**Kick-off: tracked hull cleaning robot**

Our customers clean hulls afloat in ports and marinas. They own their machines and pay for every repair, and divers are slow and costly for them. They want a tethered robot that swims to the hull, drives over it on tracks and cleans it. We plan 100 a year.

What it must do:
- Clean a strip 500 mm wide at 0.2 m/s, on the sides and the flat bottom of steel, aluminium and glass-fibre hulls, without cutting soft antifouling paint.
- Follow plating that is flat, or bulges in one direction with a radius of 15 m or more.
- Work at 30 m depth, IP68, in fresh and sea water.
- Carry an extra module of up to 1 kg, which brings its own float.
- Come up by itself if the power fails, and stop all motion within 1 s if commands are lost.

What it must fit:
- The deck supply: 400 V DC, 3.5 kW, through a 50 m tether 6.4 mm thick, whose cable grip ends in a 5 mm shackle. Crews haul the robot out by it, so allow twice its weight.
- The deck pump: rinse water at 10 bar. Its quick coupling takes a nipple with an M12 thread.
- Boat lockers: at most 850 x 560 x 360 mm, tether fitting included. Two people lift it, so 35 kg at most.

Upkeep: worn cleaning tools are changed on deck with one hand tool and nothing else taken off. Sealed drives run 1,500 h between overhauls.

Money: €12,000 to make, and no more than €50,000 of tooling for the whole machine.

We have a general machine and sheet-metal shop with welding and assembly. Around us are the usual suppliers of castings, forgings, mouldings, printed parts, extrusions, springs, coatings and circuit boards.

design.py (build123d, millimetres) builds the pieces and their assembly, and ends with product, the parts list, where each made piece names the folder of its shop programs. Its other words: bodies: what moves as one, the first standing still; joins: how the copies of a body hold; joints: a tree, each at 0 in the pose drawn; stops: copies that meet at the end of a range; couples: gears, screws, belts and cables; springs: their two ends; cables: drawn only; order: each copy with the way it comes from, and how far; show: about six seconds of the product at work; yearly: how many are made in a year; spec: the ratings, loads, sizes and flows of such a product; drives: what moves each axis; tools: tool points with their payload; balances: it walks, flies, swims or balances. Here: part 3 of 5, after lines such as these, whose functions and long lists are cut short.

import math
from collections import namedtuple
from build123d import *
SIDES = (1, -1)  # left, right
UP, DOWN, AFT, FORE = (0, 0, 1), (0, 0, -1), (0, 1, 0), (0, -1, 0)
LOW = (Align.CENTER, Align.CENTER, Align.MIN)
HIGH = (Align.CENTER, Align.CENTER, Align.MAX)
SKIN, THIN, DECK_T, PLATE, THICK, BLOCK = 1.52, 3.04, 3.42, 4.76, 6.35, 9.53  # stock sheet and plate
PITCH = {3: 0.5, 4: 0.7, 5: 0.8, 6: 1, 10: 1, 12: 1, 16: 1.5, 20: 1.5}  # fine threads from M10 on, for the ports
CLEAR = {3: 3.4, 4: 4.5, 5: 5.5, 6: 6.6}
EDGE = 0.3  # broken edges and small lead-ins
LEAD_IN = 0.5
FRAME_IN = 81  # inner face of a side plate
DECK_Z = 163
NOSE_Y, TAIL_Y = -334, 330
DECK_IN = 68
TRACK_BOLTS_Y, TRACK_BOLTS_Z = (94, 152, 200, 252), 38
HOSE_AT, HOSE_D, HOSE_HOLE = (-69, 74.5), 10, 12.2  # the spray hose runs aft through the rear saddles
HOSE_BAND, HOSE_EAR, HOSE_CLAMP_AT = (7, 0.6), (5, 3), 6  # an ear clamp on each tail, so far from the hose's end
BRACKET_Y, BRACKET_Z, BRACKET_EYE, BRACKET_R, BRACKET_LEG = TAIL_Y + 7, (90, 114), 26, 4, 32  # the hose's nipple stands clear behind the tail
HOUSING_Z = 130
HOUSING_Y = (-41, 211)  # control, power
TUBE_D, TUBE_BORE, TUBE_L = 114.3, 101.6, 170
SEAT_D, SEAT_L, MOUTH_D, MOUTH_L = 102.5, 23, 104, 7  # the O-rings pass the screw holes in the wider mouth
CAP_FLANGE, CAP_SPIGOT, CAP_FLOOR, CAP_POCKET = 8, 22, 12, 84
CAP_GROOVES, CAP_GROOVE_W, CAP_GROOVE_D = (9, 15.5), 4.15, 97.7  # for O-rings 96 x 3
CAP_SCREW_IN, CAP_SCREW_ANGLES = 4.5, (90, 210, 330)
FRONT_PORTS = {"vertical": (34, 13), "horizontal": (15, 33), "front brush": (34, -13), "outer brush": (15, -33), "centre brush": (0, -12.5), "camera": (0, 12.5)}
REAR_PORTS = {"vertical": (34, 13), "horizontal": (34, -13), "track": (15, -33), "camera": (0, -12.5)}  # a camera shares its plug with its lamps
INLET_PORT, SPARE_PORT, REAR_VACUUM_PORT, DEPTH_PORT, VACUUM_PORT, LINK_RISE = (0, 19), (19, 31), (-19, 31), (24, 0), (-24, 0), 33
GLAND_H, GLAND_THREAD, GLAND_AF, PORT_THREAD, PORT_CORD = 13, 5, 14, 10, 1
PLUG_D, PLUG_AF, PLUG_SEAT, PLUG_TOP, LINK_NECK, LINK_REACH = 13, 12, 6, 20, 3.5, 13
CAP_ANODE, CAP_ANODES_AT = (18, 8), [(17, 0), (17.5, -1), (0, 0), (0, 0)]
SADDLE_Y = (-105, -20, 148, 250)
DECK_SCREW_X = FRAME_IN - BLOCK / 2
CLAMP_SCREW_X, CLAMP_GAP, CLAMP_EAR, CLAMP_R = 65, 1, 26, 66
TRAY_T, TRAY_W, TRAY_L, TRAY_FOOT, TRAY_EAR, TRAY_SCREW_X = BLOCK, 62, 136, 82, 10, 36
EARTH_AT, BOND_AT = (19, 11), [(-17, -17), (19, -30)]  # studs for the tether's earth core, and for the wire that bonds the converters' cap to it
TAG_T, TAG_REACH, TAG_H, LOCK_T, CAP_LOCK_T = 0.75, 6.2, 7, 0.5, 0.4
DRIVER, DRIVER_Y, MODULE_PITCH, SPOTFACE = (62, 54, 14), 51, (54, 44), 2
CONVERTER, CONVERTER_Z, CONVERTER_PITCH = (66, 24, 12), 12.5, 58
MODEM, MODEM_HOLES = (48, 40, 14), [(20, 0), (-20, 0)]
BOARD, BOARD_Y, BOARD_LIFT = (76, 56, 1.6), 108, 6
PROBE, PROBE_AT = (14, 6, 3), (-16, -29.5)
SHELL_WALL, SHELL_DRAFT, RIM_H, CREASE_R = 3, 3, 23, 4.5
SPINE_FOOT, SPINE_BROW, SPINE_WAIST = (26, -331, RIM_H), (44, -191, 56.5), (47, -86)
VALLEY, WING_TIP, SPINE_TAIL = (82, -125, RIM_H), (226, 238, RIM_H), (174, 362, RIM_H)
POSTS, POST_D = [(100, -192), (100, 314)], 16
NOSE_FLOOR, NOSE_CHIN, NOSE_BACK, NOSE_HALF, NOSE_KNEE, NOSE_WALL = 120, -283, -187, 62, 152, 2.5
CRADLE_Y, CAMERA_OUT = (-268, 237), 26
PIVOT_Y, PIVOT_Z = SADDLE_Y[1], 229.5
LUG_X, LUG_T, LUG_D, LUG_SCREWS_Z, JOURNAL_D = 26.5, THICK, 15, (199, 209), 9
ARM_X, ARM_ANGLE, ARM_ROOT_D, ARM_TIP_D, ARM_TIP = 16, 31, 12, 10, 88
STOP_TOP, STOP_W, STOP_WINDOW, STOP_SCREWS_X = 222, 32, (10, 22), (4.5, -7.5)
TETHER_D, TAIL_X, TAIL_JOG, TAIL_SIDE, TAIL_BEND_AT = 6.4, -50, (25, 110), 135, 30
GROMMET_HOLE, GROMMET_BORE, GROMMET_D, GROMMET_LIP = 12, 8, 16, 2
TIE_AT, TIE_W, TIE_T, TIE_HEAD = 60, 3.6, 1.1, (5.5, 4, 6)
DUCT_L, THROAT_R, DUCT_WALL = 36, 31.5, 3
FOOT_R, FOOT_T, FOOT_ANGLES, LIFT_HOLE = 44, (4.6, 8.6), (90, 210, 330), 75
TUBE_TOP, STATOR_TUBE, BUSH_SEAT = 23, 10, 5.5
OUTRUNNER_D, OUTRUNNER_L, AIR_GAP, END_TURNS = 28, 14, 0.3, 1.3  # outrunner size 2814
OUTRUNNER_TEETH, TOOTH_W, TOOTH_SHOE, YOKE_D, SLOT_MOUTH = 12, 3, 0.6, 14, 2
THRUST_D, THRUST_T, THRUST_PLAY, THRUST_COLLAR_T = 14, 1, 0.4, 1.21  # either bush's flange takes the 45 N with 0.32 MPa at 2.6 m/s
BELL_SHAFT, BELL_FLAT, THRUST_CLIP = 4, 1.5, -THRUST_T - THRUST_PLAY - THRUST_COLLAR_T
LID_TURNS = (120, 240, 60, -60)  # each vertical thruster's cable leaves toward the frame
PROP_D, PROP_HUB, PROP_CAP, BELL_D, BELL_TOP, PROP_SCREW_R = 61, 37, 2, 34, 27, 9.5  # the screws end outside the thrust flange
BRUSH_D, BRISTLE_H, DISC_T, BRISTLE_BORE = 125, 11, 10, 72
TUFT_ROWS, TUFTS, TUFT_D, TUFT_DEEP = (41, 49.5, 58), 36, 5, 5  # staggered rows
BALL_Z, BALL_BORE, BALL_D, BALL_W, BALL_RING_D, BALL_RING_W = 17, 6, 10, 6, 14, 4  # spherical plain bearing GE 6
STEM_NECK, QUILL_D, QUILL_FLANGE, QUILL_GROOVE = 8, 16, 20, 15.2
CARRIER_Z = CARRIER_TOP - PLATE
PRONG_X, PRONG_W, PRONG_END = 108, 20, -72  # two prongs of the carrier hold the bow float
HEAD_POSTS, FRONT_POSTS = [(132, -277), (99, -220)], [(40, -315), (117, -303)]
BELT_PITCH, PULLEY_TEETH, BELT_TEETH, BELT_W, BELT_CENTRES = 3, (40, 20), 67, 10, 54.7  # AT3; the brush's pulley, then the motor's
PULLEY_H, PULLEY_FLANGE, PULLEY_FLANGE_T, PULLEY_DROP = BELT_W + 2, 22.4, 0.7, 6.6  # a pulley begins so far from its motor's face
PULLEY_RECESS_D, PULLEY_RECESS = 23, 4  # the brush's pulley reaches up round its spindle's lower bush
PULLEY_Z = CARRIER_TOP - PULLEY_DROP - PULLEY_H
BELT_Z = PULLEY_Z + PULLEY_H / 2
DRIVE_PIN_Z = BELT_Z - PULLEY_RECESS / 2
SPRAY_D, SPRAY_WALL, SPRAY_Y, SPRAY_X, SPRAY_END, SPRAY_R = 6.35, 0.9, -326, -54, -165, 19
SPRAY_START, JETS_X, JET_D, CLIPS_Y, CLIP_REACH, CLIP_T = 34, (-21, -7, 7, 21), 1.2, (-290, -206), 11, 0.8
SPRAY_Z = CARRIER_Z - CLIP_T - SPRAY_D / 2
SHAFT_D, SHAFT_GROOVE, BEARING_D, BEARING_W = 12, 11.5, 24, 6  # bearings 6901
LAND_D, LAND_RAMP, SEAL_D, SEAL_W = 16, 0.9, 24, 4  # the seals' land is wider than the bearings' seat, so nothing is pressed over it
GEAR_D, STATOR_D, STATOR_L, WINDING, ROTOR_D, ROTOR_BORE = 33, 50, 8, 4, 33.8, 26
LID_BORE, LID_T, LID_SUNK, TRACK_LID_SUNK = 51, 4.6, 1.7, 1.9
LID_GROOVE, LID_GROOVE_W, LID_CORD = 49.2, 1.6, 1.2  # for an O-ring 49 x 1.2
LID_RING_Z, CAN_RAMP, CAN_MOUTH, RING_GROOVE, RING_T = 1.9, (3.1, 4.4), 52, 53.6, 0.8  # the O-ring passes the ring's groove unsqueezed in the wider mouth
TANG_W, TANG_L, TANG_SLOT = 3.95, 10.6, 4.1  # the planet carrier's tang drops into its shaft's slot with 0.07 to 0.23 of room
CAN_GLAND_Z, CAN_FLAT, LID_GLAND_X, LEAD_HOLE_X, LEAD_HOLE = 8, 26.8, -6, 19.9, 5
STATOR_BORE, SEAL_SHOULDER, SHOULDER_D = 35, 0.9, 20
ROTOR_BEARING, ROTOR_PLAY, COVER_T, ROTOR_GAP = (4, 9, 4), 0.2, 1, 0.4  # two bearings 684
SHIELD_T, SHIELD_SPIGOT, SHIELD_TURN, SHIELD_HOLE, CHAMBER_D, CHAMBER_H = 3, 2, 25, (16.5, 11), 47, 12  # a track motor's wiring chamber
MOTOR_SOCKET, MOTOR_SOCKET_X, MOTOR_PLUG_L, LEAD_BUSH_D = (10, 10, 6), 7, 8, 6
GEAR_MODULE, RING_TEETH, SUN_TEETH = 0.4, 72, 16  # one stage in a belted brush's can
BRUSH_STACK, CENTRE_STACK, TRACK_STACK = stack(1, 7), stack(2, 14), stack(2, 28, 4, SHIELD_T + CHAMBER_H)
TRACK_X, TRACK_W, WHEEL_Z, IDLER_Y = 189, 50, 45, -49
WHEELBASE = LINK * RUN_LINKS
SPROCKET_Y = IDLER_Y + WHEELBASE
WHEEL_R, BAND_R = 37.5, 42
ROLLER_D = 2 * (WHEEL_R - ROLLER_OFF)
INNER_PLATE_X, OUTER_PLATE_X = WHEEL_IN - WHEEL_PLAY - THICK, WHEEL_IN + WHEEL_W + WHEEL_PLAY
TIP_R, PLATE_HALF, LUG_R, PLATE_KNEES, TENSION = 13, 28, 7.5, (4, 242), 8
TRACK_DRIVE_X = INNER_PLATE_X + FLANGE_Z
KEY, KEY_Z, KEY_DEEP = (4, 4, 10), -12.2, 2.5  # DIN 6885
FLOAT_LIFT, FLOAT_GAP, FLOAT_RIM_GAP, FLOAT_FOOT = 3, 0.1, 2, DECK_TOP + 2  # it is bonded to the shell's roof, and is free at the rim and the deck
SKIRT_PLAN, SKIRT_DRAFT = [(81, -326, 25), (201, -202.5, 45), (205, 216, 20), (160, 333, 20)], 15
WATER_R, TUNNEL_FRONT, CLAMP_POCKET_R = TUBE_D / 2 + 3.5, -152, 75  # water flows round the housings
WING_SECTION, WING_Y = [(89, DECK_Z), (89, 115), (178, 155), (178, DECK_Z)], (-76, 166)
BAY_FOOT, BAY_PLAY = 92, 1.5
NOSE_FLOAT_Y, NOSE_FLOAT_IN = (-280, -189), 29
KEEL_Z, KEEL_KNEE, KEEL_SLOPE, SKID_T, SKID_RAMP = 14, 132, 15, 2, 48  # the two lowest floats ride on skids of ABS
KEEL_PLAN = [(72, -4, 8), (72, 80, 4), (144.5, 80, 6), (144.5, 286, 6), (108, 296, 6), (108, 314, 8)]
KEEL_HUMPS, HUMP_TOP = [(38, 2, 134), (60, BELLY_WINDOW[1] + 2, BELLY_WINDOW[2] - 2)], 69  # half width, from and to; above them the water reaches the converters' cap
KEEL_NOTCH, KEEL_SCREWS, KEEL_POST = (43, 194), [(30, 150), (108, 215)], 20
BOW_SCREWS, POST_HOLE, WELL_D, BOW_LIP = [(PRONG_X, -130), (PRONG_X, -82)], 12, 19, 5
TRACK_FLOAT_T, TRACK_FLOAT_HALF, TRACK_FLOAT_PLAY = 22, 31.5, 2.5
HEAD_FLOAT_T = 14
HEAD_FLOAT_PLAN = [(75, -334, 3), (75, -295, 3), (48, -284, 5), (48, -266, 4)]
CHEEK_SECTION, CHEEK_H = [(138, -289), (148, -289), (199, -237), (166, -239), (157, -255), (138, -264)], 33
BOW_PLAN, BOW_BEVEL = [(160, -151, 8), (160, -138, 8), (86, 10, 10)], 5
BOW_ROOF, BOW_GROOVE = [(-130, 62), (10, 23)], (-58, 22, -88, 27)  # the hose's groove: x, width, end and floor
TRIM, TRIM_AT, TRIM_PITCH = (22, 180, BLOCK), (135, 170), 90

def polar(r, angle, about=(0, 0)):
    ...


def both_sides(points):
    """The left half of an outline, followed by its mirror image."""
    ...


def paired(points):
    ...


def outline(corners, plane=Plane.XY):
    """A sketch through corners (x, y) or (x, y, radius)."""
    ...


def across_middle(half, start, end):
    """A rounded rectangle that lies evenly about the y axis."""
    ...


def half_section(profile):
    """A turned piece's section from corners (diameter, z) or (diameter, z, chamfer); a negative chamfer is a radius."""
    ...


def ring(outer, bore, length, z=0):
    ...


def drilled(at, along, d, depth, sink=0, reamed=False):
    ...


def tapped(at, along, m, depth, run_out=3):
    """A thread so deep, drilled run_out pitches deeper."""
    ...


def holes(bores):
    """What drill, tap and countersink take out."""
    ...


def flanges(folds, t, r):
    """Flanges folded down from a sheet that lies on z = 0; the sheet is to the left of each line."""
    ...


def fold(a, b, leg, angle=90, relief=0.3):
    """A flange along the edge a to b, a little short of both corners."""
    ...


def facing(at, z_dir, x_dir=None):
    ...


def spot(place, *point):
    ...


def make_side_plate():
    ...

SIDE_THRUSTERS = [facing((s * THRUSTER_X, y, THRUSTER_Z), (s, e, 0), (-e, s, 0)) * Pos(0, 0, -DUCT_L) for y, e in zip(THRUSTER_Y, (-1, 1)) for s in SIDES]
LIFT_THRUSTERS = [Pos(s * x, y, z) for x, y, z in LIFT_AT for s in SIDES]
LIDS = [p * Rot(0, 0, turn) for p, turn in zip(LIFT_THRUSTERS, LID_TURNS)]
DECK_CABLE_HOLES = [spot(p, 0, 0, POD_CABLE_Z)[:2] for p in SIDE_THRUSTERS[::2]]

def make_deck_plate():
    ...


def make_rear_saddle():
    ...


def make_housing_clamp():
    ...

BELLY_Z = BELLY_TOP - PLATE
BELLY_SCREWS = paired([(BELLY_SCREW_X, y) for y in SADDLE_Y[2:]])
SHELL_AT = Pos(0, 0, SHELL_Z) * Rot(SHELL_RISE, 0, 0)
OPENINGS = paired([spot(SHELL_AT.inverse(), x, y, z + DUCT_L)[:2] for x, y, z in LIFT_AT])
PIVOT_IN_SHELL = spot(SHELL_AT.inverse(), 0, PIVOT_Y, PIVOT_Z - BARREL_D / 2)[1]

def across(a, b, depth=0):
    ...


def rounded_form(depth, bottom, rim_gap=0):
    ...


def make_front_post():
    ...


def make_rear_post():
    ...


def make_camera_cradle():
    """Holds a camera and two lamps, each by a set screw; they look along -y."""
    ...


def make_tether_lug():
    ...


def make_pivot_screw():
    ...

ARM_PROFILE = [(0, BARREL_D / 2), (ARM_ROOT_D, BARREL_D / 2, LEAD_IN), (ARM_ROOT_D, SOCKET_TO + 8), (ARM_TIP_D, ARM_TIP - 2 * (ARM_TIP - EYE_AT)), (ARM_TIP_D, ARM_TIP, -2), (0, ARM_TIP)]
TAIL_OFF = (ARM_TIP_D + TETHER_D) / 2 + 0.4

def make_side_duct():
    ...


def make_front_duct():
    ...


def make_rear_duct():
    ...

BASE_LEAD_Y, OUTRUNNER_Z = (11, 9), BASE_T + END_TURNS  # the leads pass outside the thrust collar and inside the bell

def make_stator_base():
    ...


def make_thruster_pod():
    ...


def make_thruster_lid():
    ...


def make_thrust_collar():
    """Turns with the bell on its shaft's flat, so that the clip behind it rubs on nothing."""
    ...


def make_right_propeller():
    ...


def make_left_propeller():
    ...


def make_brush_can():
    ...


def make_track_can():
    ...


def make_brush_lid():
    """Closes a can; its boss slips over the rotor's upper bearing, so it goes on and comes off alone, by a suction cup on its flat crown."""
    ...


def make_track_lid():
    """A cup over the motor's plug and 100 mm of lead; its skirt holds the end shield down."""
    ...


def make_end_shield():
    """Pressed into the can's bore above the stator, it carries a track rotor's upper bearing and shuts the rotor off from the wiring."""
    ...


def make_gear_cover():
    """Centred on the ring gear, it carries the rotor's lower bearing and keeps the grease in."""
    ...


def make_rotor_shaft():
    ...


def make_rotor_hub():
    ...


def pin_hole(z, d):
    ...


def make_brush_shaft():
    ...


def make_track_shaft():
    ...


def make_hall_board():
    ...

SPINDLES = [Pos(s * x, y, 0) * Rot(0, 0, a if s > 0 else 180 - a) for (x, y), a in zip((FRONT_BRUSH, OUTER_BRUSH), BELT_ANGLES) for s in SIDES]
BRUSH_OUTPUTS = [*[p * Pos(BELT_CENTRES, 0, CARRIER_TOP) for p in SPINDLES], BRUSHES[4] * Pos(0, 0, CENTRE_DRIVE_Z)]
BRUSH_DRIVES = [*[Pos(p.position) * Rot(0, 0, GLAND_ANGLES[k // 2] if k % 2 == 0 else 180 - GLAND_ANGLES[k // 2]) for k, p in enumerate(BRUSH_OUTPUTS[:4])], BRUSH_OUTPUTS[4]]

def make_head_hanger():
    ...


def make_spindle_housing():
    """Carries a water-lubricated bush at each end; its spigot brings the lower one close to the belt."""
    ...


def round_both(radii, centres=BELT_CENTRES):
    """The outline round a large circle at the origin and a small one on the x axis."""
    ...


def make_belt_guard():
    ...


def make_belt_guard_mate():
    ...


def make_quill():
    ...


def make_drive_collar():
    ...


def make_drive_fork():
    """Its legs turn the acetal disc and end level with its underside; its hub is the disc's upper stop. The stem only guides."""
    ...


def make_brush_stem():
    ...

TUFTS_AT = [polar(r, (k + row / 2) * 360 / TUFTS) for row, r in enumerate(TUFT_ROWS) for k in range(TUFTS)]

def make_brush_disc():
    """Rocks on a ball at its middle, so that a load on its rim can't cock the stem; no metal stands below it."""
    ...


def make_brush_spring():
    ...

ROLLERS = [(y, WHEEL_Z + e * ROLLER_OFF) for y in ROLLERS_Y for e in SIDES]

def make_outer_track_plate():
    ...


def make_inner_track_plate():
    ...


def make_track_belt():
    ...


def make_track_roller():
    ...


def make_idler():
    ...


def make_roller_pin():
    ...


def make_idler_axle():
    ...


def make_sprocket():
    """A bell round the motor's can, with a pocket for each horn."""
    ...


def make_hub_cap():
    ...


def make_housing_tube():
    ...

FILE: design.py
SPIGOT_D, NECK_D, CAP_INSIDE = SEAT_D - 0.12, MOUTH_D - 0.2, CAP_FLANGE - CAP_FLOOR
CAP_PROFILE = [
    (0, CAP_FLANGE), (TUBE_D - 0.3, CAP_FLANGE, 1), (TUBE_D - 0.3, 0, EDGE), (NECK_D, 0), (NECK_D, -MOUTH_L), (SPIGOT_D, -MOUTH_L - 1),
    *[corner for z in CAP_GROOVES for corner in ((SPIGOT_D, -z), (CAP_GROOVE_D, -z), (CAP_GROOVE_D, -z - CAP_GROOVE_W), (SPIGOT_D, -z - CAP_GROOVE_W))],
    (SPIGOT_D, -CAP_SPIGOT, 0.8), (CAP_POCKET, -CAP_SPIGOT, LEAD_IN), (CAP_POCKET, CAP_INSIDE), (0, CAP_INSIDE),
]
LEAD_PORTS = [[(s * x, y) for x, y in ports.values() for s in SIDES[:1 + bool(x)]] for ports in (FRONT_PORTS, REAR_PORTS)]
POWER_LINK, SIGNAL_LINK = [(0, -LINK_RISE), (0, LINK_RISE)], [(0, LINK_RISE), (0, -LINK_RISE)]  # crossed, so that each link lies in a slack loop
TRAY_SCREWS = [(s * TRAY_SCREW_X, 0) for s in SIDES]
CONVERTER_SCREWS = [(s * CONVERTER_PITCH / 2, e * CONVERTER_Z) for e in SIDES for s in SIDES]


def cap_holes(n, ports, inside):
    """Cap n's threads: three from its rim, its ports right through, and blind ones for the anode outside and for what it carries inside."""
    return [
        *[tapped((*polar(NECK_D / 2, a), -CAP_SCREW_IN), (*polar(-1, a), 0), 3, 5.7) for a in CAP_SCREW_ANGLES],
        *[tapped((x, y, CAP_FLANGE), DOWN, m, CAP_FLOOR + 2 * PITCH[m]) for m, places in ports.items() for x, y in places],
        tapped((*CAP_ANODES_AT[n], CAP_FLANGE), DOWN, 4, 6.2),
        *[tapped((x, y, CAP_INSIDE), UP, m, 7.1) for m, places in inside.items() for x, y in places],
    ]


END_CAP_HOLES = cap_holes(0, {10: LEAD_PORTS[0]}, {4: TRAY_SCREWS})
INLET_CAP_HOLES = cap_holes(1, {10: [*LEAD_PORTS[1], SPARE_PORT, REAR_VACUUM_PORT], 16: [INLET_PORT]}, {4: [*TRAY_SCREWS, EARTH_AT, BOND_AT[0]]})
MID_CAP_HOLES = cap_holes(2, {10: [DEPTH_PORT, VACUUM_PORT], 12: SIGNAL_LINK[:1], 16: POWER_LINK[:1]}, {})
CONVERTER_CAP_HOLES = cap_holes(3, {12: SIGNAL_LINK[1:], 16: POWER_LINK[1:]}, {3: CONVERTER_SCREWS, 4: BOND_AT[1:]})


def make_cap(bores):
    with BuildPart() as cap:
        revolve(half_section(CAP_PROFILE), Axis.Z)
        add(holes(bores), mode=Mode.SUBTRACT)
    return cap.part


def make_end_cap():
    return make_cap(END_CAP_HOLES)


def make_inlet_cap():
    return make_cap(INLET_CAP_HOLES)


def make_mid_cap():
    return make_cap(MID_CAP_HOLES)


def make_converter_cap():
    """Both converters lie on its floor in thermal paste, 12 mm from the sea: 90 W raise them about 15 K."""
    return make_cap(CONVERTER_CAP_HOLES)


# A tray's y runs from the floor of the cap that holds the sockets; it is wired to them on the bench, and draws out with that cap.
DRIVER_HOLES = [(s * MODULE_PITCH[0] / 2, s * MODULE_PITCH[1] / 2) for s in SIDES]
DRIVER_SCREWS, BOARD_SCREWS = ([(s * MODULE_PITCH[0] / 2, y + e * MODULE_PITCH[1] / 2) for s in SIDES for e in SIDES] for y in (DRIVER_Y, BOARD_Y))
MODEM_SCREWS = [(x, BOARD_Y + y) for x, y in MODEM_HOLES]
TRAY_HOLES = [
    *[tapped((x, y, TRAY_T), DOWN, 3, TRAY_T + 1) for x, y in DRIVER_SCREWS + BOARD_SCREWS + MODEM_SCREWS],
    *[drilled((x, 0, TRAY_T / 2), AFT, CLEAR[4], TRAY_EAR + 1) for x, _ in TRAY_SCREWS],
]


def tray_face(stock=0):
    return outline(both_sides([(TRAY_FOOT / 2, -stock), (TRAY_FOOT / 2, TRAY_EAR), (TRAY_W / 2, TRAY_EAR, 1), (TRAY_W / 2, TRAY_L, 2)]))


def make_tray():
    """Its milled foot lies on the cap in thermal paste: the controllers' 30 W raise it about 25 K."""
    with BuildPart() as tray:
        extrude(tray_face(), TRAY_T, dir=UP)
        add(holes(TRAY_HOLES), mode=Mode.SUBTRACT)
    return tray.part


def make_board():
    with BuildPart() as board:
        with BuildSketch():
            RectangleRounded(*BOARD[:2], 2)
            with GridLocations(*MODULE_PITCH, 2, 2):
                Circle(1.6, mode=Mode.SUBTRACT)
        extrude(amount=BOARD[2])
    return board.part


def make_controller_board():
    return make_board()


def make_power_board():
    return make_board()


# ---------------------------------------------------------------- floats
TAIL_WAY, TAIL_Z = list(zip((TAIL_X, 0), TAIL_JOG)), HOUSING_Z + CLAMP_R + CLIP_T + TETHER_D / 2


def float_body():
    """The room in the shell, and a skirt from there down to the deck."""
    with BuildPart() as skirt:
        extrude(outline(both_sides(SKIRT_PLAN), Plane.XY.offset(FLOAT_LIFT)), 26, dir=DOWN, taper=SKIRT_DRAFT)
        split(bisect_by=Plane(SHELL_AT.inverse() * Pos(0, 0, FLOAT_FOOT)), keep=Keep.TOP)
    return rounded_form(SHELL_WALL + FLOAT_GAP, FLOAT_LIFT, FLOAT_RIM_GAP), skirt.part


def float_pockets():
    """Room in the float's underside for housings, clamps, cables and screw heads."""
    with BuildPart() as pockets:
        with BuildSketch(Plane.XZ.offset(-TUNNEL_FRONT)):
            with Locations((0, HOUSING_Z)):
                Circle(WATER_R)
        extrude(amount=TUNNEL_FRONT - 2 * TAIL_Y)
        for y in SADDLE_Y:
            revolve(outline([(40, y - 12), (CLAMP_POCKET_R, y - 7), (CLAMP_POCKET_R, y + 7), (40, y + 12)], Plane.XY.offset(HOUSING_Z)), Axis((0, 0, HOUSING_Z), AFT))
        with BuildSketch(Plane.XY.offset(DECK_Z)):
            with Locations(*paired([(DECK_SCREW_X, y) for y in SADDLE_Y])):
                Circle(6)
            with Locations(*[Pos(spot(p, 0, 0, DUCT_L / 2)[:2]) * Rot(0, 0, 45 * math.copysign(1, p.position.X * p.position.Y)) for p in SIDE_THRUSTERS]):
                RectangleRounded(28, 36, 5)
        extrude(amount=DECK_T + 3.5, taper=6)
        with BuildSketch(Plane.XY.offset(DECK_Z)):
            with Locations(*[(0, y) for _, y in DECK_CABLE_HOLES]):
                RectangleRounded(2 * DECK_CABLE_HOLES[0][0] + 16, 14, 5)
            with Locations((0, DECK_CABLE_HOLES[1][1])):
                RectangleRounded(134, 180, 5, align=(Align.CENTER, Align.MIN))
            with Locations(*[Pos(p.position.X, p.position.Y) * Rot(0, 0, turn) * Pos(0, 70) for p, turn in zip(LIDS[2:], LID_TURNS[2:])]):
                RectangleRounded(14, 70, 5)
        extrude(amount=DECK_T + 6.5, taper=6)
        with BuildSketch(Plane.XY.offset(DECK_Z)):
            with Locations(*[spot(p, *polar(FOOT_R, a), 0)[:2] for p in LIFT_THRUSTERS for a in FOOT_ANGLES]):
                Circle(9)
        extrude(amount=DECK_T + FOOT_T[1] + 3, taper=6)
        flanks = [[(x + s * TETHER_D * 1.25, y) for x, y in ((TAIL_X, PIVOT_Y), *TAIL_WAY, (0, TAIL_Y + 20))] for s in SIDES]
        extrude(outline([*flanks[0], *reversed(flanks[1])], Plane.XY.offset(DECK_Z)), TAIL_Z + TETHER_D / 2 + 1.3 - DECK_Z, dir=UP, taper=4)
    return SHELL_AT.inverse() * pockets.part


def float_wells():
    """Wells through the float for thrusters, posts, and the tether's lugs and tail; they widen downward."""
    with BuildPart() as wells:
        with BuildSketch(Plane.XY.offset(-24)):
            with Locations(*OPENINGS):
                Circle(LIFT_HOLE / 2 + 4.5)
            with Locations(*paired([spot(SHELL_AT.inverse(), x, y, 190)[:2] for x, y in POSTS])):
                Circle(POST_D / 2 + 4)
            with Locations((LUG_X + 15, PIVOT_IN_SHELL + 1)):
                RectangleRounded(LUG_X + 27 - TAIL_X, STOP_W + 12, 8, align=(Align.MAX, Align.CENTER))
        extrude(amount=SPINE_BROW[2] + 24, taper=2)
    return wells.part


def make_float():
    with BuildPart() as core:
        add(float_body())
        add(float_pockets(), mode=Mode.SUBTRACT)
        add(float_wells(), mode=Mode.SUBTRACT)
    return core.part


def make_strip(section, length):
    """A float of one section, drawn in the robot's x and z, or in x and y for the cheeks."""
    with BuildPart() as strip:
        extrude(outline(section), length / 2, dir=UP, both=True)
    return strip.part


BAY_SECTION = [(FRAME_IN, DECK_Z - 0.5), (WATER_R, DECK_Z - 0.5), (WATER_R, 112), (39, 79), (41, 72), (FRAME_IN, BAY_FOOT)]
BAY_LENGTHS = [round(b - a - BLOCK - BAY_PLAY) for a, b in zip(SADDLE_Y, SADDLE_Y[1:])]
NOSE_FLOAT_FLOOR = NOSE_FLOOR + NOSE_WALL
NOSE_SECTION = [(NOSE_FLOAT_IN, NOSE_FLOAT_FLOOR), (NOSE_HALF - 1, NOSE_FLOAT_FLOOR), (FRAME_IN - NOSE_WALL - 2, NOSE_KNEE), (DECK_IN, NOSE_KNEE + 4), (DECK_IN, DECK_Z - 0.5), (NOSE_FLOAT_IN, DECK_Z - 0.5)]


def make_wing_float():
    return make_strip(WING_SECTION, WING_Y[1] - WING_Y[0])


def make_end_bay_float():
    return make_strip(BAY_SECTION, BAY_LENGTHS[0])


def make_middle_bay_float():
    return make_strip(BAY_SECTION, BAY_LENGTHS[1])


def make_rear_bay_float():
    return make_strip(BAY_SECTION, BAY_LENGTHS[2])


def make_nose_float():
    return make_strip(NOSE_SECTION, NOSE_FLOAT_Y[1] - NOSE_FLOAT_Y[0])


def make_cheek_float():
    return make_strip(CHEEK_SECTION, CHEEK_H)


KEEL_DEPTH, KEEL_DRAFT = BELLY_Z - KEEL_Z, 2


def camera_notch():
    with BuildSketch() as notch:
        with Locations((0, KEEL_NOTCH[1])):
            RectangleRounded(2 * KEEL_NOTCH[0], 160, 10, align=(Align.CENTER, Align.MIN))
    return notch.sketch


def screw_wells(screws, floor, depth):
    """Holes up through a float for its standoffs, and wells under them for the washers."""
    with BuildPart() as wells:
        for d, height in ((POST_HOLE, depth), (WELL_D, depth - KEEL_POST)):
            with BuildSketch(Plane.XY.offset(floor)):
                with Locations(*paired(screws)):
                    Circle(d / 2)
            extrude(amount=height, taper=KEEL_DRAFT)
    return wells.part


def make_belly_float():
    """Hangs from z = 0 on four standoffs; its ramp rides over fouling, and the rear camera looks out of its notch."""
    with BuildPart() as block:
        extrude(outline(both_sides(KEEL_PLAN)), KEEL_DEPTH, dir=DOWN, taper=KEEL_DRAFT)
        split(bisect_by=Plane((0, KEEL_KNEE, -KEEL_DEPTH), z_dir=(0, *polar(1, 90 - KEEL_SLOPE))), keep=Keep.TOP)
        extrude(Pos(0, 0, -KEEL_DEPTH) * camera_notch(), KEEL_DEPTH, taper=KEEL_DRAFT, mode=Mode.SUBTRACT)
        add(screw_wells(KEEL_SCREWS, -KEEL_DEPTH, KEEL_DEPTH), mode=Mode.SUBTRACT)
        with BuildSketch():
            with Locations(*BELLY_SCREWS):
                Circle(6.5)
        extrude(amount=4, dir=DOWN, taper=KEEL_DRAFT, mode=Mode.SUBTRACT)
        for hump in KEEL_HUMPS:
            extrude(across_middle(*hump), HUMP_TOP - BELLY_Z, dir=UP, taper=KEEL_DRAFT)
    return block.part


BOW_Z = KEEL_Z + BOW_BEVEL


def bow_wells():
    return screw_wells(BOW_SCREWS, -BOW_BEVEL, CARRIER_Z - KEEL_Z)


def make_bow_float():
    """A wedge in the lee of the head, with a bevel all round under z = 0; it is screwed to the carrier's prongs by four standoffs."""
    (crest_y, crest_z), (tail_y, tail_z), (groove_x, groove_w, groove_end, groove_z) = *BOW_ROOF, BOW_GROOVE
    seats = [*[(s * PRONG_X, PRONG_W + 2, PRONG_END + 1, CARRIER_Z) for s in SIDES], (groove_x, groove_w, groove_end, groove_z)]
    with BuildPart() as wedge:
        plan = outline(both_sides(BOW_PLAN))
        extrude(plan, crest_z - BOW_Z, dir=UP, taper=KEEL_DRAFT)
        split(bisect_by=Plane((0, crest_y, crest_z - BOW_Z), z_dir=(0, crest_z - tail_z, tail_y - crest_y)), keep=Keep.BOTTOM)
        extrude(plan, BOW_BEVEL, dir=DOWN, taper=45)
        for x, width, end, floor in seats:
            with BuildSketch(Plane.XY.offset(floor - BOW_Z)):
                with Locations((x, end)):
                    RectangleRounded(width, 100, 4, align=(Align.CENTER, Align.MAX))
            extrude(amount=crest_z - floor, taper=-KEEL_DRAFT, mode=Mode.SUBTRACT)
        add(bow_wells(), mode=Mode.SUBTRACT)
    return wedge.part


# The skids are drawn upside down: a sole that is bonded to the foam, and a lip bent up its leading slope.
BELLY_SOLE = [(KEEL_PLAN[2][0] - SKID_T, KEEL_KNEE), *[(x - SKID_T, y - SKID_T, r) for x, y, r in KEEL_PLAN[3:]]]
BOW_SOLE = [(x - BOW_BEVEL - 1, y + e * BOW_BEVEL, *[r] * (e < 1)) for (x, y, r), e in zip(BOW_PLAN, (1, 0, -1))]
BELLY_SKID_FOLDS, BOW_SKID_FOLDS = ([fold((-x, y), (x, y), leg, angle, 0)] for (x, y), leg, angle in ((BELLY_SOLE[0], SKID_RAMP, KEEL_SLOPE), (BOW_SOLE[0], BOW_LIP, 45)))


def skid_face(sole, screws):
    with BuildSketch() as face:
        add(outline(both_sides(sole)))
        add(camera_notch(), mode=Mode.SUBTRACT)
        with Locations(*paired(screws)):
            Circle(WELL_D / 2, mode=Mode.SUBTRACT)
    return face.sketch


def make_skid(sole, screws, folds):
    with BuildPart() as skid:
        extrude(skid_face(sole, screws), SKID_T, dir=UP)
        add(flanges(folds, SKID_T, SKID_T))
    return skid.part


def make_belly_skid():
    return make_skid(BELLY_SOLE, KEEL_SCREWS, BELLY_SKID_FOLDS)


def make_bow_skid():
    return make_skid(BOW_SOLE, BOW_SCREWS, BOW_SKID_FOLDS)


TRIM_HOLES = [drilled((0, e * TRIM_PITCH / 2, TRIM[2]), DOWN, CLEAR[4], TRIM[2] + 1) for e in SIDES]


def make_trim_weight():
    """One lies along each edge of the belly plate; they come off for fresh water."""
    with BuildPart() as weight:
        with BuildSketch():
            RectangleRounded(*TRIM[:2], 3)
        extrude(amount=TRIM[2])
        add(holes(TRIM_HOLES), mode=Mode.SUBTRACT)
    return weight.part


TRACK_FLOAT_HOLES = [drilled((y, TRACK_BOLTS_Z, TRACK_FLOAT_T), DOWN, 8, TRACK_FLOAT_T + 1) for y in TRACK_BOLTS_Y]


def make_track_float():
    """Two fill each track between its wheels, one on each plate."""
    with BuildPart() as slab:
        with BuildSketch():
            with Locations((IDLER_Y + WHEELBASE / 2, WHEEL_Z)):
                Rectangle(WHEELBASE - 2 * WHEEL_R + 6, 2 * TRACK_FLOAT_HALF)
            with Locations((IDLER_Y + TENSION, WHEEL_Z), (SPROCKET_Y, WHEEL_Z)):
                Circle(WHEEL_R + TRACK_FLOAT_PLAY, mode=Mode.SUBTRACT)
            with Locations(*ROLLERS):
                Circle(ROLLER_D / 2 + TRACK_FLOAT_PLAY, mode=Mode.SUBTRACT)
        extrude(amount=TRACK_FLOAT_T)
        add(holes(TRACK_FLOAT_HOLES), mode=Mode.SUBTRACT)
    return slab.part


def make_head_float():
    with BuildPart() as slab:
        with BuildSketch():
            add(outline(both_sides(HEAD_FLOAT_PLAN)))
            with Locations(*paired(FRONT_POSTS[:1])):
                Circle(7.5, mode=Mode.SUBTRACT)
        extrude(amount=HEAD_FLOAT_T)
    return slab.part


# ---------------------------------------------------------------- bought parts
def make_round(profile):
    with BuildPart() as piece:
        revolve(half_section(profile), Axis.Z)
    return piece.part


def make_screw(kind, d, length):
    tip = [(0, -length), (d, -length, 0.12 * d)]
    if kind == "cap":  # ISO 4762
        head, top, key = {3: 5.5, 4: 7, 5: 8.5, 6: 10}[d], d, {3: 2.5, 4: 3, 5: 4, 6: 5}[d]
        profile = [*tip, (d, 0), (head, 0), (head, top, 0.1 * d), (0, top)]
    elif kind == "button":  # ISO 7380
        top, key = 0.55 * d, {3: 2, 4: 2.5, 5: 3, 6: 4}[d]
        profile = [*tip, (d, 0), (1.9 * d, 0), (1.9 * d, 0.15 * top), (1.55 * d, 0.65 * top), (0.85 * d, top), (0, top)]
    elif kind == "countersunk":  # ISO 10642
        top, key = 0, {4: 2.5, 5: 3}[d]
        profile = [*tip, (d, -0.62 * d), (2.24 * d, 0), (0, 0)]
    elif kind == "set":  # ISO 4026
        top, key = 0, 1.5
        profile = [*tip, (d, 0), (0, 0)]
    else:  # pan head for plastics
        top, key = 0.83 * d, 0.6 * d
        profile = [(0, -length), (0.2 * d, -length), (d, 0.8 * d - length), (d, 0), (1.9 * d, 0), (1.9 * d, top, 0.3 * d), (0, top)]
    with BuildPart() as screw:
        revolve(half_section(profile), Axis.Z)
        with BuildSketch(Plane.XY.offset(top)):
            RegularPolygon(key / 2, 6, major_radius=False)
        extrude(amount=-0.4 * d, mode=Mode.SUBTRACT)
    return screw.part


def make_bearing_rings(bore, outside, width):
    """A deep-groove bearing's inner ring, and its outer ring with the shields and the row of balls"""
    step = (outside - bore) * 0.32
    land, raceway, rim = bore + step, bore + 0.65 * step, outside - step
    groove = lambda play: [(land + play, 0.25 * width + play), (raceway + play, 0.4 * width), (raceway + play, 0.6 * width), (land + play, 0.75 * width - play)]
    inner = [(bore, 0), (land, 0), *groove(0), (land, width), (bore, width)]
    outer = [(land + 0.1, 0.3), (rim, 0.3), (rim, 0), (outside, 0), (outside, width), (rim, width), (rim, width - 0.3), (land + 0.1, width - 0.3), *groove(0.1)[::-1]]
    return make_round(inner), make_round(outer)


def make_bush(bore, outside, length, flange, flange_t):
    """The flange lies above z = 0."""
    return make_round([(bore + 0.04, -length), (outside, -length), (outside, 0), (flange, 0), (flange, flange_t), (bore + 0.04, flange_t)])


def make_o_ring(bore, cord):
    with BuildPart() as o_ring:
        Torus((bore + cord) / 2, cord / 2)
    return o_ring.part


def make_split_ring(outer, bore, thick, gap):
    with BuildPart() as clip:
        revolve(half_section(ring(outer, bore, thick)), Axis.Z)
        Box(outer, gap, thick, align=(Align.MIN, Align.CENTER, Align.MIN), mode=Mode.SUBTRACT)
    return clip.part


def make_lip_seal():
    """Its back lies on z = 0, and its lip opens toward +z."""
    return make_round([(LAND_D + 1.6, 0), (SEAL_D, 0), (SEAL_D, SEAL_W), (SEAL_D - 2, SEAL_W), (SEAL_D - 2, 1.2), (LAND_D + 2.8, 1.2), (LAND_D + 2.8, 3.6), (LAND_D + 1, 3.6), (LAND_D - 0.2, 2.8), (LAND_D + 1.6, 1.2)])


def make_stator_stack(outer, bore, length, slots):
    with BuildPart() as laminations:
        with BuildSketch():
            Circle(outer / 2)
            Circle(bore / 2, mode=Mode.SUBTRACT)
            with PolarLocations(bore / 2, slots):
                Rectangle(9, 2, mode=Mode.SUBTRACT)
        extrude(amount=length)
    return laminations.part


def make_stator():
    with BuildPart() as stator:
        add(make_stator_stack(STATOR_D, STATOR_BORE, STATOR_L, 18))
        with Locations((STATOR_D / 2, 0, 0)):
            Box(3.4, 4, STATOR_L, align=LOW, mode=Mode.SUBTRACT)  # the groove in its back takes the Hall board's flat lead
    return stator.part


def make_windings():
    with BuildPart() as copper:
        for z in (-WINDING, STATOR_L):
            revolve(half_section(ring(STATOR_D - 3.2, STATOR_BORE + 0.4, WINDING, z)), Axis.Z)
        with PolarLocations(19.9, 18):
            Box(4, 1.9, STATOR_L, align=LOW)
    return copper.part


RING_PITCH_D, SUN_D = GEAR_MODULE * RING_TEETH, GEAR_MODULE * SUN_TEETH


def make_ring_gear(z):
    length = z.gear_top - z.gear
    return make_round([(21, 0), (GEAR_D, 0), (GEAR_D, length), (RING_PITCH_D, length), (RING_PITCH_D, 2), (21, 2)])


def make_planet_carrier(z):
    top = z.gear_top - z.gear - 0.2
    with BuildPart() as carrier:
        revolve(half_section([(0, z.head), (RING_PITCH_D - 0.4, z.head), (RING_PITCH_D - 0.4, top), (SUN_D + 0.4, top), (SUN_D + 0.4, top - 3.9), (0, top - 3.9)]), Axis.Z)
        with Locations((0, 0, z.head)):
            Box(TANG_L, TANG_W, z.head - 0.6, align=HIGH)
    return carrier.part


PITCH_R = [teeth * BELT_PITCH / math.tau for teeth in PULLEY_TEETH]
PITCH_LINE, BELT_BACK = 0.2, 0.6  # from the cords to a pulley's rim, and to the belt's back
BELT_TOOTH_H, BELT_TOOTH_TIP, BELT_FLANK, BELT_BACKLASH = 1.1, 1.5, 25, 0.1  # AT3


def belt_tooth(play=0):
    """A tooth, or with play a pulley's groove; the cords run along y through the origin, and its tip points to -x."""
    depth = PITCH_LINE + BELT_TOOTH_H
    tip = (BELT_TOOTH_TIP + play) / 2
    root = tip + depth * math.tan(math.radians(BELT_FLANK))
    return outline([(0, -root), (0, root), (-depth, tip), (-depth, -tip)])


def make_pulley(k, bore):
    """The brush's (0) is counterbored; the motor's (1) has the flanges."""
    groove = belt_tooth(BELT_BACKLASH)
    with BuildPart() as pulley:
        with BuildSketch(Plane.XY.offset(PULLEY_FLANGE_T)):
            Circle(PITCH_R[k] - PITCH_LINE)
            with PolarLocations(PITCH_R[k], PULLEY_TEETH[k], k * 180 / PULLEY_TEETH[k]):
                add(groove, mode=Mode.SUBTRACT)
        extrude(amount=PULLEY_H - 2 * PULLEY_FLANGE_T)
        if k:
            with Locations((0, 0, 0), (0, 0, PULLEY_H - PULLEY_FLANGE_T)):
                Cylinder(PULLEY_FLANGE / 2, PULLEY_FLANGE_T, align=LOW)
        else:
            with Locations((0, 0, PULLEY_H - PULLEY_FLANGE_T)):
                Cylinder(PULLEY_RECESS_D / 2, PULLEY_RECESS, align=HIGH, mode=Mode.SUBTRACT)
        Cylinder(bore / 2, PULLEY_H, align=LOW, mode=Mode.SUBTRACT)
        add(holes(pin_hole((DRIVE_PIN_Z, BELT_Z)[k] - PULLEY_Z, 2 * PITCH_R[k])), mode=Mode.SUBTRACT)
    return pulley.part


def make_timing_belt():
    cords, tooth = round_both(PITCH_R).face().outer_wire(), belt_tooth()
    start = cords.param_at_point((-PITCH_R[0], 0, 0))
    places = [cords.location_at((start + k / BELT_TEETH) % 1).position for k in range(BELT_TEETH)]
    back = round_both([r + BELT_BACK for r in PITCH_R])
    outward_at = lambda place: back.face().outer_wire().closest_points(place)[0] - place
    with BuildPart() as belt:
        with BuildSketch():
            add(back)
            add(round_both([r - PITCH_LINE for r in PITCH_R]), mode=Mode.SUBTRACT)
            with Locations(*[facing(place, UP, outward_at(place)) for place in places]):
                add(tooth)
        extrude(amount=BELT_W / 2, both=True)
    return belt.part


def make_ball_joint():
    """The ball and the ring of a spherical plain bearing, about its middle."""
    with BuildPart() as ball:
        Sphere(BALL_D / 2)
        Cylinder(BALL_D, BALL_W, mode=Mode.INTERSECT)
        Cylinder(BALL_BORE / 2, BALL_W, mode=Mode.SUBTRACT)
    with BuildPart() as race:
        Cylinder(BALL_RING_D / 2, BALL_RING_W)
        Sphere(BALL_D / 2 + 0.03, mode=Mode.SUBTRACT)
    return ball.part, race.part


def make_bristles():
    # The tufts flare into one band, and are drawn as a ring
    with BuildPart() as bristles:
        revolve(half_section(ring(BRUSH_D, BRISTLE_BORE, BRISTLE_H)), Axis.Z)
        with Locations(*[(x, y, BRISTLE_H) for x, y in TUFTS_AT]):
            Cylinder(TUFT_D / 2 + 0.045, TUFT_DEEP, align=LOW)
    return bristles.part

def make_thruster_stator():
    """Its coils are not drawn"""
    with BuildPart() as laminations:
        with BuildSketch():
            Circle(OUTRUNNER_D / 2)
            Circle(OUTRUNNER_D / 2 - TOOTH_SHOE, mode=Mode.SUBTRACT)
            with PolarLocations(OUTRUNNER_D / 2, OUTRUNNER_TEETH):
                Rectangle(4 * TOOTH_SHOE, SLOT_MOUTH, mode=Mode.SUBTRACT)
            with PolarLocations(0, OUTRUNNER_TEETH, 180 / OUTRUNNER_TEETH):
                Rectangle((OUTRUNNER_D - TOOTH_SHOE) / 2, TOOTH_W, align=(Align.MIN, Align.CENTER))
            Circle(YOKE_D / 2)
            Circle(STATOR_TUBE / 2, mode=Mode.SUBTRACT)
        extrude(amount=OUTRUNNER_L)
    return laminations.part


def make_magnet_bell():
    with BuildPart() as bell:
        top, end, bore = TUBE_TOP + THRUST_T, THRUST_CLIP - 1.8, OUTRUNNER_D + 2 * AIR_GAP
        groove = [(BELL_SHAFT, THRUST_CLIP - 0.65), (3.2, THRUST_CLIP - 0.65), (3.2, THRUST_CLIP), (BELL_SHAFT, THRUST_CLIP)]
        revolve(half_section([(0, end), (BELL_SHAFT, end, EDGE), *groove, (BELL_SHAFT, top), (bore, top), (bore, OUTRUNNER_Z), (BELL_D, OUTRUNNER_Z), (BELL_D, BELL_TOP, LEAD_IN), (0, BELL_TOP)]), Axis.Z)
        with Locations((0, BELL_FLAT, -THRUST_T)):
            Box(BELL_SHAFT, 1, -end, align=(Align.CENTER, Align.MIN, Align.MAX), mode=Mode.SUBTRACT)
        with Locations(*paired([(PROP_SCREW_R, 0, top)])):
            Cylinder(1.5, BELL_TOP - top, align=LOW, mode=Mode.SUBTRACT)
    return bell.part


def make_hexagon(across_flats, height, profile, bore=0, deep=0):
    """A fitting or standoff: a hexagon on z = 0, its round portions, and a bore from the top."""
    with BuildPart() as fitting:
        with BuildSketch():
            RegularPolygon(across_flats / 2, 6, major_radius=False)
        extrude(amount=height)
        revolve(half_section(profile), Axis.Z)
        if bore:
            with Locations((0, 0, max(height, *[c[1] for c in profile]))):
                Cylinder(bore / 2, deep, align=HIGH, mode=Mode.SUBTRACT)
    return fitting.part


def make_port(top, thread, m=10, across_flats=GLAND_AF, barrel=10, bore=0, deep=0):
    """A fitting with a parallel thread; the groove under its hexagon holds the O-ring that seals it on the face."""
    step = [(m, 1), (barrel, 1)] * (barrel != m)
    with BuildPart() as fitting:
        add(make_hexagon(across_flats, 5, [(0, -thread), (m, -thread, LEAD_IN), *step, (barrel, top, 1), (0, top)], bore, deep or top + thread))
        revolve(half_section(ring(m + 2.6 * PORT_CORD, m, 0.78 * PORT_CORD)), Axis.Z, mode=Mode.SUBTRACT)
    return fitting.part


def make_lead_plug():
    """Keyed, and locked on its socket by a threaded sleeve with six flats; its lead is moulded in."""
    with BuildPart() as plug:
        revolve(half_section([(10, PLUG_SEAT), (PLUG_D, PLUG_SEAT, EDGE), (PLUG_D, GLAND_H + 2, EDGE), (9, GLAND_H + 2), (7, PLUG_TOP), (0, PLUG_TOP), (0, GLAND_H), (10, GLAND_H)]), Axis.Z)
        with BuildSketch():
            RegularPolygon(PLUG_AF / 2, 6, major_radius=False)
        extrude(amount=PLUG_TOP, mode=Mode.INTERSECT)
    return plug.part


def make_link_plug(barrel, cable_d, height=GLAND_H):
    """An angled plug with a locking sleeve; its cable leaves along x."""
    top = height + LINK_NECK + cable_d + 1.5
    with BuildPart() as plug:
        revolve(half_section([(barrel, PLUG_SEAT), (barrel + 4, PLUG_SEAT, LEAD_IN), (barrel + 4, height + 2, LEAD_IN), (barrel + 1, height + 2), (barrel + 1, top, LEAD_IN), (0, top), (0, height), (barrel, height)]), Axis.Z)
        with Locations(facing((0, 0, height + LINK_NECK + cable_d / 2), (1, 0, 0))):
            Cylinder(cable_d / 2 + 1, LINK_REACH, align=LOW)
    return plug.part


def make_nut(across_flats, height, bore):
    return make_hexagon(across_flats, height, [(0, 0), (bore, 0), (bore, 1), (0, 1)], bore, height)


def make_standoff(m, length, stud):
    return make_hexagon({3: 5.5, 4: 7}[m], length, [(0, -stud), (m, -stud, EDGE), (m, 1), (0, 1)], m, min(length - 1, 10))


def make_pillar(length):
    """A standoff with a thread M4 in each end."""
    with BuildPart() as pillar:
        add(make_hexagon(7, length, [(0, 0), (4, 0), (4, 1), (0, 1)]))
        Cylinder(2, length, align=LOW, mode=Mode.SUBTRACT)
    return pillar.part


def make_module(size, screws, d=CLEAR[3], spotface=SPOTFACE):
    with BuildPart() as module:
        with BuildSketch():
            RectangleRounded(*size[:2], 2)
            with Locations(*screws):
                Circle(d / 2, mode=Mode.SUBTRACT)
        extrude(amount=size[2])
        if spotface:
            with Locations(*[(x, y, size[2]) for x, y in screws]):
                Cylinder(d - 0.4, spotface, align=HIGH, mode=Mode.SUBTRACT)
    return module.part


def make_spring_pin(d, length):
    with BuildPart() as pin:
        revolve(half_section([(0.6 * d, -length / 2), (d, -length / 2, EDGE), (d, length / 2, EDGE), (0.6 * d, length / 2)]), Axis.Z)
        Box(d, 0.4, length, align=(Align.MIN, Align.CENTER, Align.CENTER), mode=Mode.SUBTRACT)
    return pin.part


def make_ring_terminal():
    """Its barrel is bent up, on the side of +x."""
    with BuildPart() as terminal:
        with BuildSketch():
            Circle(4)
            Rectangle(TAG_REACH, 2.8, align=(Align.MIN, Align.CENTER))
            Circle(2.15, mode=Mode.SUBTRACT)
        extrude(amount=TAG_T)
        with Locations((TAG_REACH, 0)):
            Cylinder(1.65, TAG_H, align=LOW)
            Cylinder(0.9, TAG_H, align=LOW, mode=Mode.SUBTRACT)
    return terminal.part


def make_motor_connector():
    """A keyed, latching socket that lies on z = 0, and its plug, which comes from -x."""
    length, width, height = MOTOR_SOCKET
    with BuildPart() as plug:
        with Locations((-length / 2, 0, height / 2)):
            Box(MOTOR_PLUG_L, width, height - 1, align=(Align.MAX, Align.CENTER, Align.CENTER))
            Box(length / 2, width - 2, height - 2, align=(Align.MIN, Align.CENTER, Align.CENTER))
    with BuildPart() as socket:
        Box(*MOTOR_SOCKET, align=LOW)
        add(plug.part, mode=Mode.SUBTRACT)
    return socket.part, plug.part


def make_leak_probe():
    with BuildPart() as probe:
        Box(*PROBE, align=HIGH)
    return probe.part


def make_key():
    with BuildPart() as key:
        with BuildSketch(Plane.YZ):
            SlotOverall(KEY[2], KEY[0], rotation=90)
        extrude(amount=KEY[1])
    return key.part


def make_arm_tie():
    """Drawn tight round the arm and the tail, which lies toward +x."""
    (root_d, root), (tip_d, tip) = ARM_PROFILE[2:4]
    radii = (root_d + (tip_d - root_d) * (TIE_AT - TIE_W / 2 - root) / (tip - root)) / 2, TETHER_D / 2
    with BuildPart() as tie:
        extrude(round_both([r + TIE_T for r in radii], TAIL_OFF), TIE_W / 2, both=True)
        with Locations((TAIL_OFF / 2, sum(radii) / 2)):
            Box(*TIE_HEAD, align=(Align.CENTER, Align.MIN, Align.CENTER))
        extrude(round_both(radii, TAIL_OFF), TIE_HEAD[2], both=True, mode=Mode.SUBTRACT)
    return tie.part


def make_grommet():
    lip, under = GROMMET_LIP, -SHELL_WALL
    groove = [(GROMMET_D, under), (GROMMET_HOLE, under), (GROMMET_HOLE, 0), (GROMMET_D, 0)]
    return make_round([(GROMMET_BORE, under - lip, -0.4), (GROMMET_D, under - lip, -0.8), *groove, (GROMMET_D, lip, -0.8), (GROMMET_BORE, lip, -0.4)])


def make_p_clip(d):
    """Round the axis y of a tube or cable; its foot lies at the top."""
    r = d / 2 + CLIP_T
    with BuildPart() as clip:
        with BuildSketch(Plane.XZ):
            Circle(r)
            with Locations((0, r)):
                Rectangle(CLIP_REACH + 5, 2 * CLIP_T, align=(Align.MAX, Align.MAX))
            Circle(d / 2, mode=Mode.SUBTRACT)
        extrude(amount=5, both=True)
        with Locations((-CLIP_REACH, 0, 0)):
            Cylinder(CLEAR[4] / 2, 3 * r, mode=Mode.SUBTRACT)
    return clip.part


def make_ear_clamp():
    """Pinched shut round the hose on its axis z; the ear points along x."""
    (width, t), (ear_w, ear_h), r = HOSE_BAND, HOSE_EAR, HOSE_D / 2
    with BuildPart() as clamp:
        with BuildSketch():
            Circle(r + t)
            with Locations((r + (ear_h + t) / 2, 0)):
                RectangleRounded(ear_h + t, ear_w, 2 * t)
                RectangleRounded(ear_h - t, ear_w - 2 * t, t, mode=Mode.SUBTRACT)
            Circle(r, mode=Mode.SUBTRACT)
        extrude(amount=width / 2, both=True)
    return clamp.part


# ---------------------------------------------------------------- where the copies stand
def upright(x, y=0, z=0):
    """For a flat piece drawn in the robot's y and z, its thickness running from x to the left."""
    return facing((x, y, z), (1, 0, 0), AFT)


def sideways(s, inner, t, y=0, z=0):
    return upright(inner if s > 0 else -inner - t, y, z)


def outward(s, x, y, z):
    return facing((s * x, y, z), (s, 0, 0), UP)


def above(x, y, z):
    return Pos(x, y, z)


def below(x, y, z):
    return Pos(x, y, z) * Rot(180, 0, 0)


def radial(r, angle, z):
    return Rot(0, 0, angle) * facing((r, 0, z), (1, 0, 0), UP)


def strip_place(s, y):
    return facing((0, y, 0), (0, -s, 0), (s, 0, 0))


def lengthwise(y, e):
    """On the housings' axis, z pointing aft (e = 1) or forward, y up."""
    return facing((0, y, HOUSING_Z), (0, e, 0), (-e, 0, 0))


SADDLES = [lengthwise(y + BLOCK / 2, -1) for y in SADDLE_Y]
CLAMPS = [p * Rot(0, 0, 180 * (y == PIVOT_Y)) for p, y in zip(SADDLES, SADDLE_Y)]  # one hangs under the tether's bridge
END_CAPS = [lengthwise(y + e * TUBE_L / 2, e) for y, e in zip(HOUSING_Y, (-1, 1))]
MID_CAPS = [lengthwise(y + e * TUBE_L / 2, e) for y, e in zip(HOUSING_Y, (1, -1))]
CAPS = END_CAPS + MID_CAPS
TRAYS = [Pos(spot(cap, 0, -TRAY_T / 2, CAP_INSIDE)) * Rot(0, 0, turn) for cap, turn in zip(END_CAPS, (0, 180))]
PORTS = [cap * Pos(*at, CAP_FLANGE) for cap, ports in zip(END_CAPS, LEAD_PORTS) for at in ports]
INLET, SPARE, DEPTH = (cap * Pos(*at, CAP_FLANGE) for cap, at in ((END_CAPS[1], INLET_PORT), (END_CAPS[1], SPARE_PORT), (MID_CAPS[0], DEPTH_PORT)))
TETHER_PLUG = INLET * Rot(0, 0, 90)
VACUUM_PORTS = [MID_CAPS[0] * Pos(*VACUUM_PORT, CAP_FLANGE), END_CAPS[1] * Pos(*REAR_VACUUM_PORT, CAP_FLANGE)]
POWER_LINKS = [cap * Pos(*at, CAP_FLANGE) * Rot(0, 0, turn) for cap, at, turn in zip(MID_CAPS, POWER_LINK, (180, 0))]
SIGNAL_LINKS = [cap * Pos(*at, CAP_FLANGE) * Rot(0, 0, turn) for cap, at, turn in zip(MID_CAPS, SIGNAL_LINK, (0, 180))]
DRIVERS = [
    TRAYS[0] * above(0, DRIVER_Y, TRAY_T), *[TRAYS[0] * Pos(0, y, 0) * Rot(0, 180, 0) for y in (DRIVER_Y, BOARD_Y)],
    TRAYS[1] * above(0, DRIVER_Y, TRAY_T), TRAYS[1] * Pos(0, DRIVER_Y, 0) * Rot(0, 180, 0),
]
CRADLES = [Pos(0, CRADLE_Y[0], NOSE_FLOOR + NOSE_WALL), Pos(0, CRADLE_Y[1], BELLY_Z) * Rot(180, 0, 0)]
PIVOT = facing((0, PIVOT_Y, PIVOT_Z), (1, 0, 0), (0, *polar(1, ARM_ANGLE)))
ARM_AT = PIVOT * facing((0, 0, ARM_X), (1, 0, 0), UP)
SHELL_TOP = across(SPINE_BROW, SPINE_TAIL)
GROMMET_AT = SHELL_AT * facing(SHELL_TOP.intersect(Axis((TAIL_X, PIVOT_IN_SHELL, 0), UP)), SHELL_TOP.z_dir, (1, 0, 0))
TRACK_DRIVES = [facing((s * TRACK_DRIVE_X, SPROCKET_Y, WHEEL_Z), (-s, 0, 0), DOWN) for s in SIDES]
STACKS = [*[BRUSH_STACK] * 4, CENTRE_STACK, TRACK_STACK, TRACK_STACK]
DRIVES, OUTPUTS = [*zip(BRUSH_DRIVES + TRACK_DRIVES, STACKS)], [*zip(BRUSH_OUTPUTS + TRACK_DRIVES, STACKS)]
CHAMBERS = [p * Pos(0, 0, TRACK_STACK.shield + SHIELD_T) * Rot(0, 0, SHIELD_TURN) for p in TRACK_DRIVES]
GLANDS = [*[p * radial(CAN_FLAT, 0, CAN_GLAND_Z) for p in BRUSH_DRIVES], *[p * Pos(LID_GLAND_X, 0, CHAMBER_H + LID_T) for p in CHAMBERS]]
MOTOR_PULLEYS = [p * Pos(BELT_CENTRES, 0, PULLEY_Z) for p in SPINDLES]
EARTHS = [cap * facing((*at, CAP_INSIDE - LOCK_T), DOWN, side) for cap, at, side in zip(CAPS[1:2] * 2 + CAPS[3:], (EARTH_AT, *BOND_AT), (AFT, (-1, 0, 0), (-1, 0, 0)))]
BAYS = [*[(a + b) / 2 for a, b in zip(SADDLE_Y, SADDLE_Y[1:])], SADDLE_Y[3] + (SADDLE_Y[1] - SADDLE_Y[0]) / 2]
ACROSS = facing((0, 0, 0), AFT, (1, 0, 0))
AXLES = [*ROLLERS, (IDLER_Y, WHEEL_Z)]
OUTER_FACE = OUTER_PLATE_X + THIN
SPRAY_CLIPS = [Pos(SPRAY_X, y, SPRAY_Z) * Rot(0, 0, 180) for y in CLIPS_Y]
HOSE_INLET = facing((HOSE_AT[0], BRACKET_Y + DECK_T, HOSE_AT[1]), AFT, (1, 0, 0))
HOSE_ENDS = [facing((SPRAY_X, SPRAY_END + 1, SPRAY_Z), AFT, DOWN), facing(spot(HOSE_INLET, 0, 0, -18), FORE, DOWN)]
IN_GROOVE = Pos(0, 0, 0.39 * PORT_CORD)
SKIDS = Pos(0, 0, KEEL_Z) * Rot(0, 180, 0)
FLOAT_POSTS = [below(x, y, z) for screws, z in ((KEEL_SCREWS, BELLY_Z), (BOW_SCREWS, CARRIER_Z)) for x, y in paired(screws)]

if __name__ == "__main__":
    side_plate, deck_plate, rear_saddle, housing_clamp = make_side_plate(), make_deck_plate(), make_rear_saddle(), make_housing_clamp()
    wing_float, nose_float, track_float, cheek_float = make_wing_float(), make_nose_float(), make_track_float(), make_cheek_float()
    end_bay_float, middle_bay_float, rear_bay_float = make_end_bay_float(), make_middle_bay_float(), make_rear_bay_float()
    front_post, rear_post, camera_cradle, tether_lug, pivot_screw = make_front_post(), make_rear_post(), make_camera_cradle(), make_tether_lug(), make_pivot_screw()
    side_duct, front_duct, rear_duct, stator_base, thruster_pod, thruster_lid = make_side_duct(), make_front_duct(), make_rear_duct(), make_stator_base(), make_thruster_pod(), make_thruster_lid()
    right_propeller, left_propeller, thrust_collar = make_right_propeller(), make_left_propeller(), make_thrust_collar()
    brush_can, track_can, brush_lid, track_lid, rotor_hub, hall_board = make_brush_can(), make_track_can(), make_brush_lid(), make_track_lid(), make_rotor_hub(), make_hall_board()
    brush_shaft, track_shaft, head_hanger, spindle_housing, quill = make_brush_shaft(), make_track_shaft(), make_head_hanger(), make_spindle_housing(), make_quill()
    brush_stem, brush_disc, brush_spring, drive_collar, drive_fork = make_brush_stem(), make_brush_disc(), make_brush_spring(), make_drive_collar(), make_drive_fork()
    outer_plate, inner_plate, track_belt, track_roller, roller_pin = make_outer_track_plate(), make_inner_track_plate(), make_track_belt(), make_track_roller(), make_roller_pin()
    idler, idler_axle, sprocket, hub_cap = make_idler(), make_idler_axle(), make_sprocket(), make_hub_cap()
    belt_guard, belt_guard_mate, rotor_shaft, gear_cover, end_shield = make_belt_guard(), make_belt_guard_mate(), make_rotor_shaft(), make_gear_cover(), make_end_shield()
    housing_tube, tray, trim_weight = make_housing_tube(), make_tray(), make_trim_weight()

    cap_screw = {size: make_screw("cap", *size) for size in ((3, 16), (4, 10), (4, 14), (4, 16), (4, 35), (6, 12))}
    button = {size: make_screw("button", *size) for size in ((3, 5), (3, 6), (3, 8), (3, 10), (3, 12), (4, 6), (4, 8), (4, 10), (4, 12), (5, 12), (5, 14), (5, 16))}
    countersunk = {size: make_screw("countersunk", *size) for size in ((4, 12), (4, 30), (5, 16))}
    small_tapping, tapping, long_tapping = make_screw("tapping", 2.2, 6.5), make_screw("tapping", 2.9, 9.5), make_screw("tapping", 2.9, 13)
    set_screw = {length: make_screw("set", 3, length) for length in (5, 10)}
    inner_ring, outer_ring = make_bearing_rings(SHAFT_D, BEARING_D, BEARING_W)
    rotor_inner, rotor_outer = make_bearing_rings(*ROTOR_BEARING)
    circlip, retaining_ring, e_clip = make_split_ring(15.4, SHAFT_GROOVE, 1, 3.3), make_split_ring(RING_GROOVE - 0.1, LID_BORE - 2.5, RING_T, 5), make_split_ring(7, 3.2, 0.6, 2.6)
    quill_circlip, (motor_socket, motor_plug) = make_split_ring(19.6, QUILL_GROOVE, 1, 3.7), make_motor_connector()
    lip_seal, lid_o_ring, cap_o_ring = make_lip_seal(), make_o_ring(LID_GROOVE - 0.3, LID_CORD), make_o_ring(CAP_GROOVE_D - 0.6, 3)
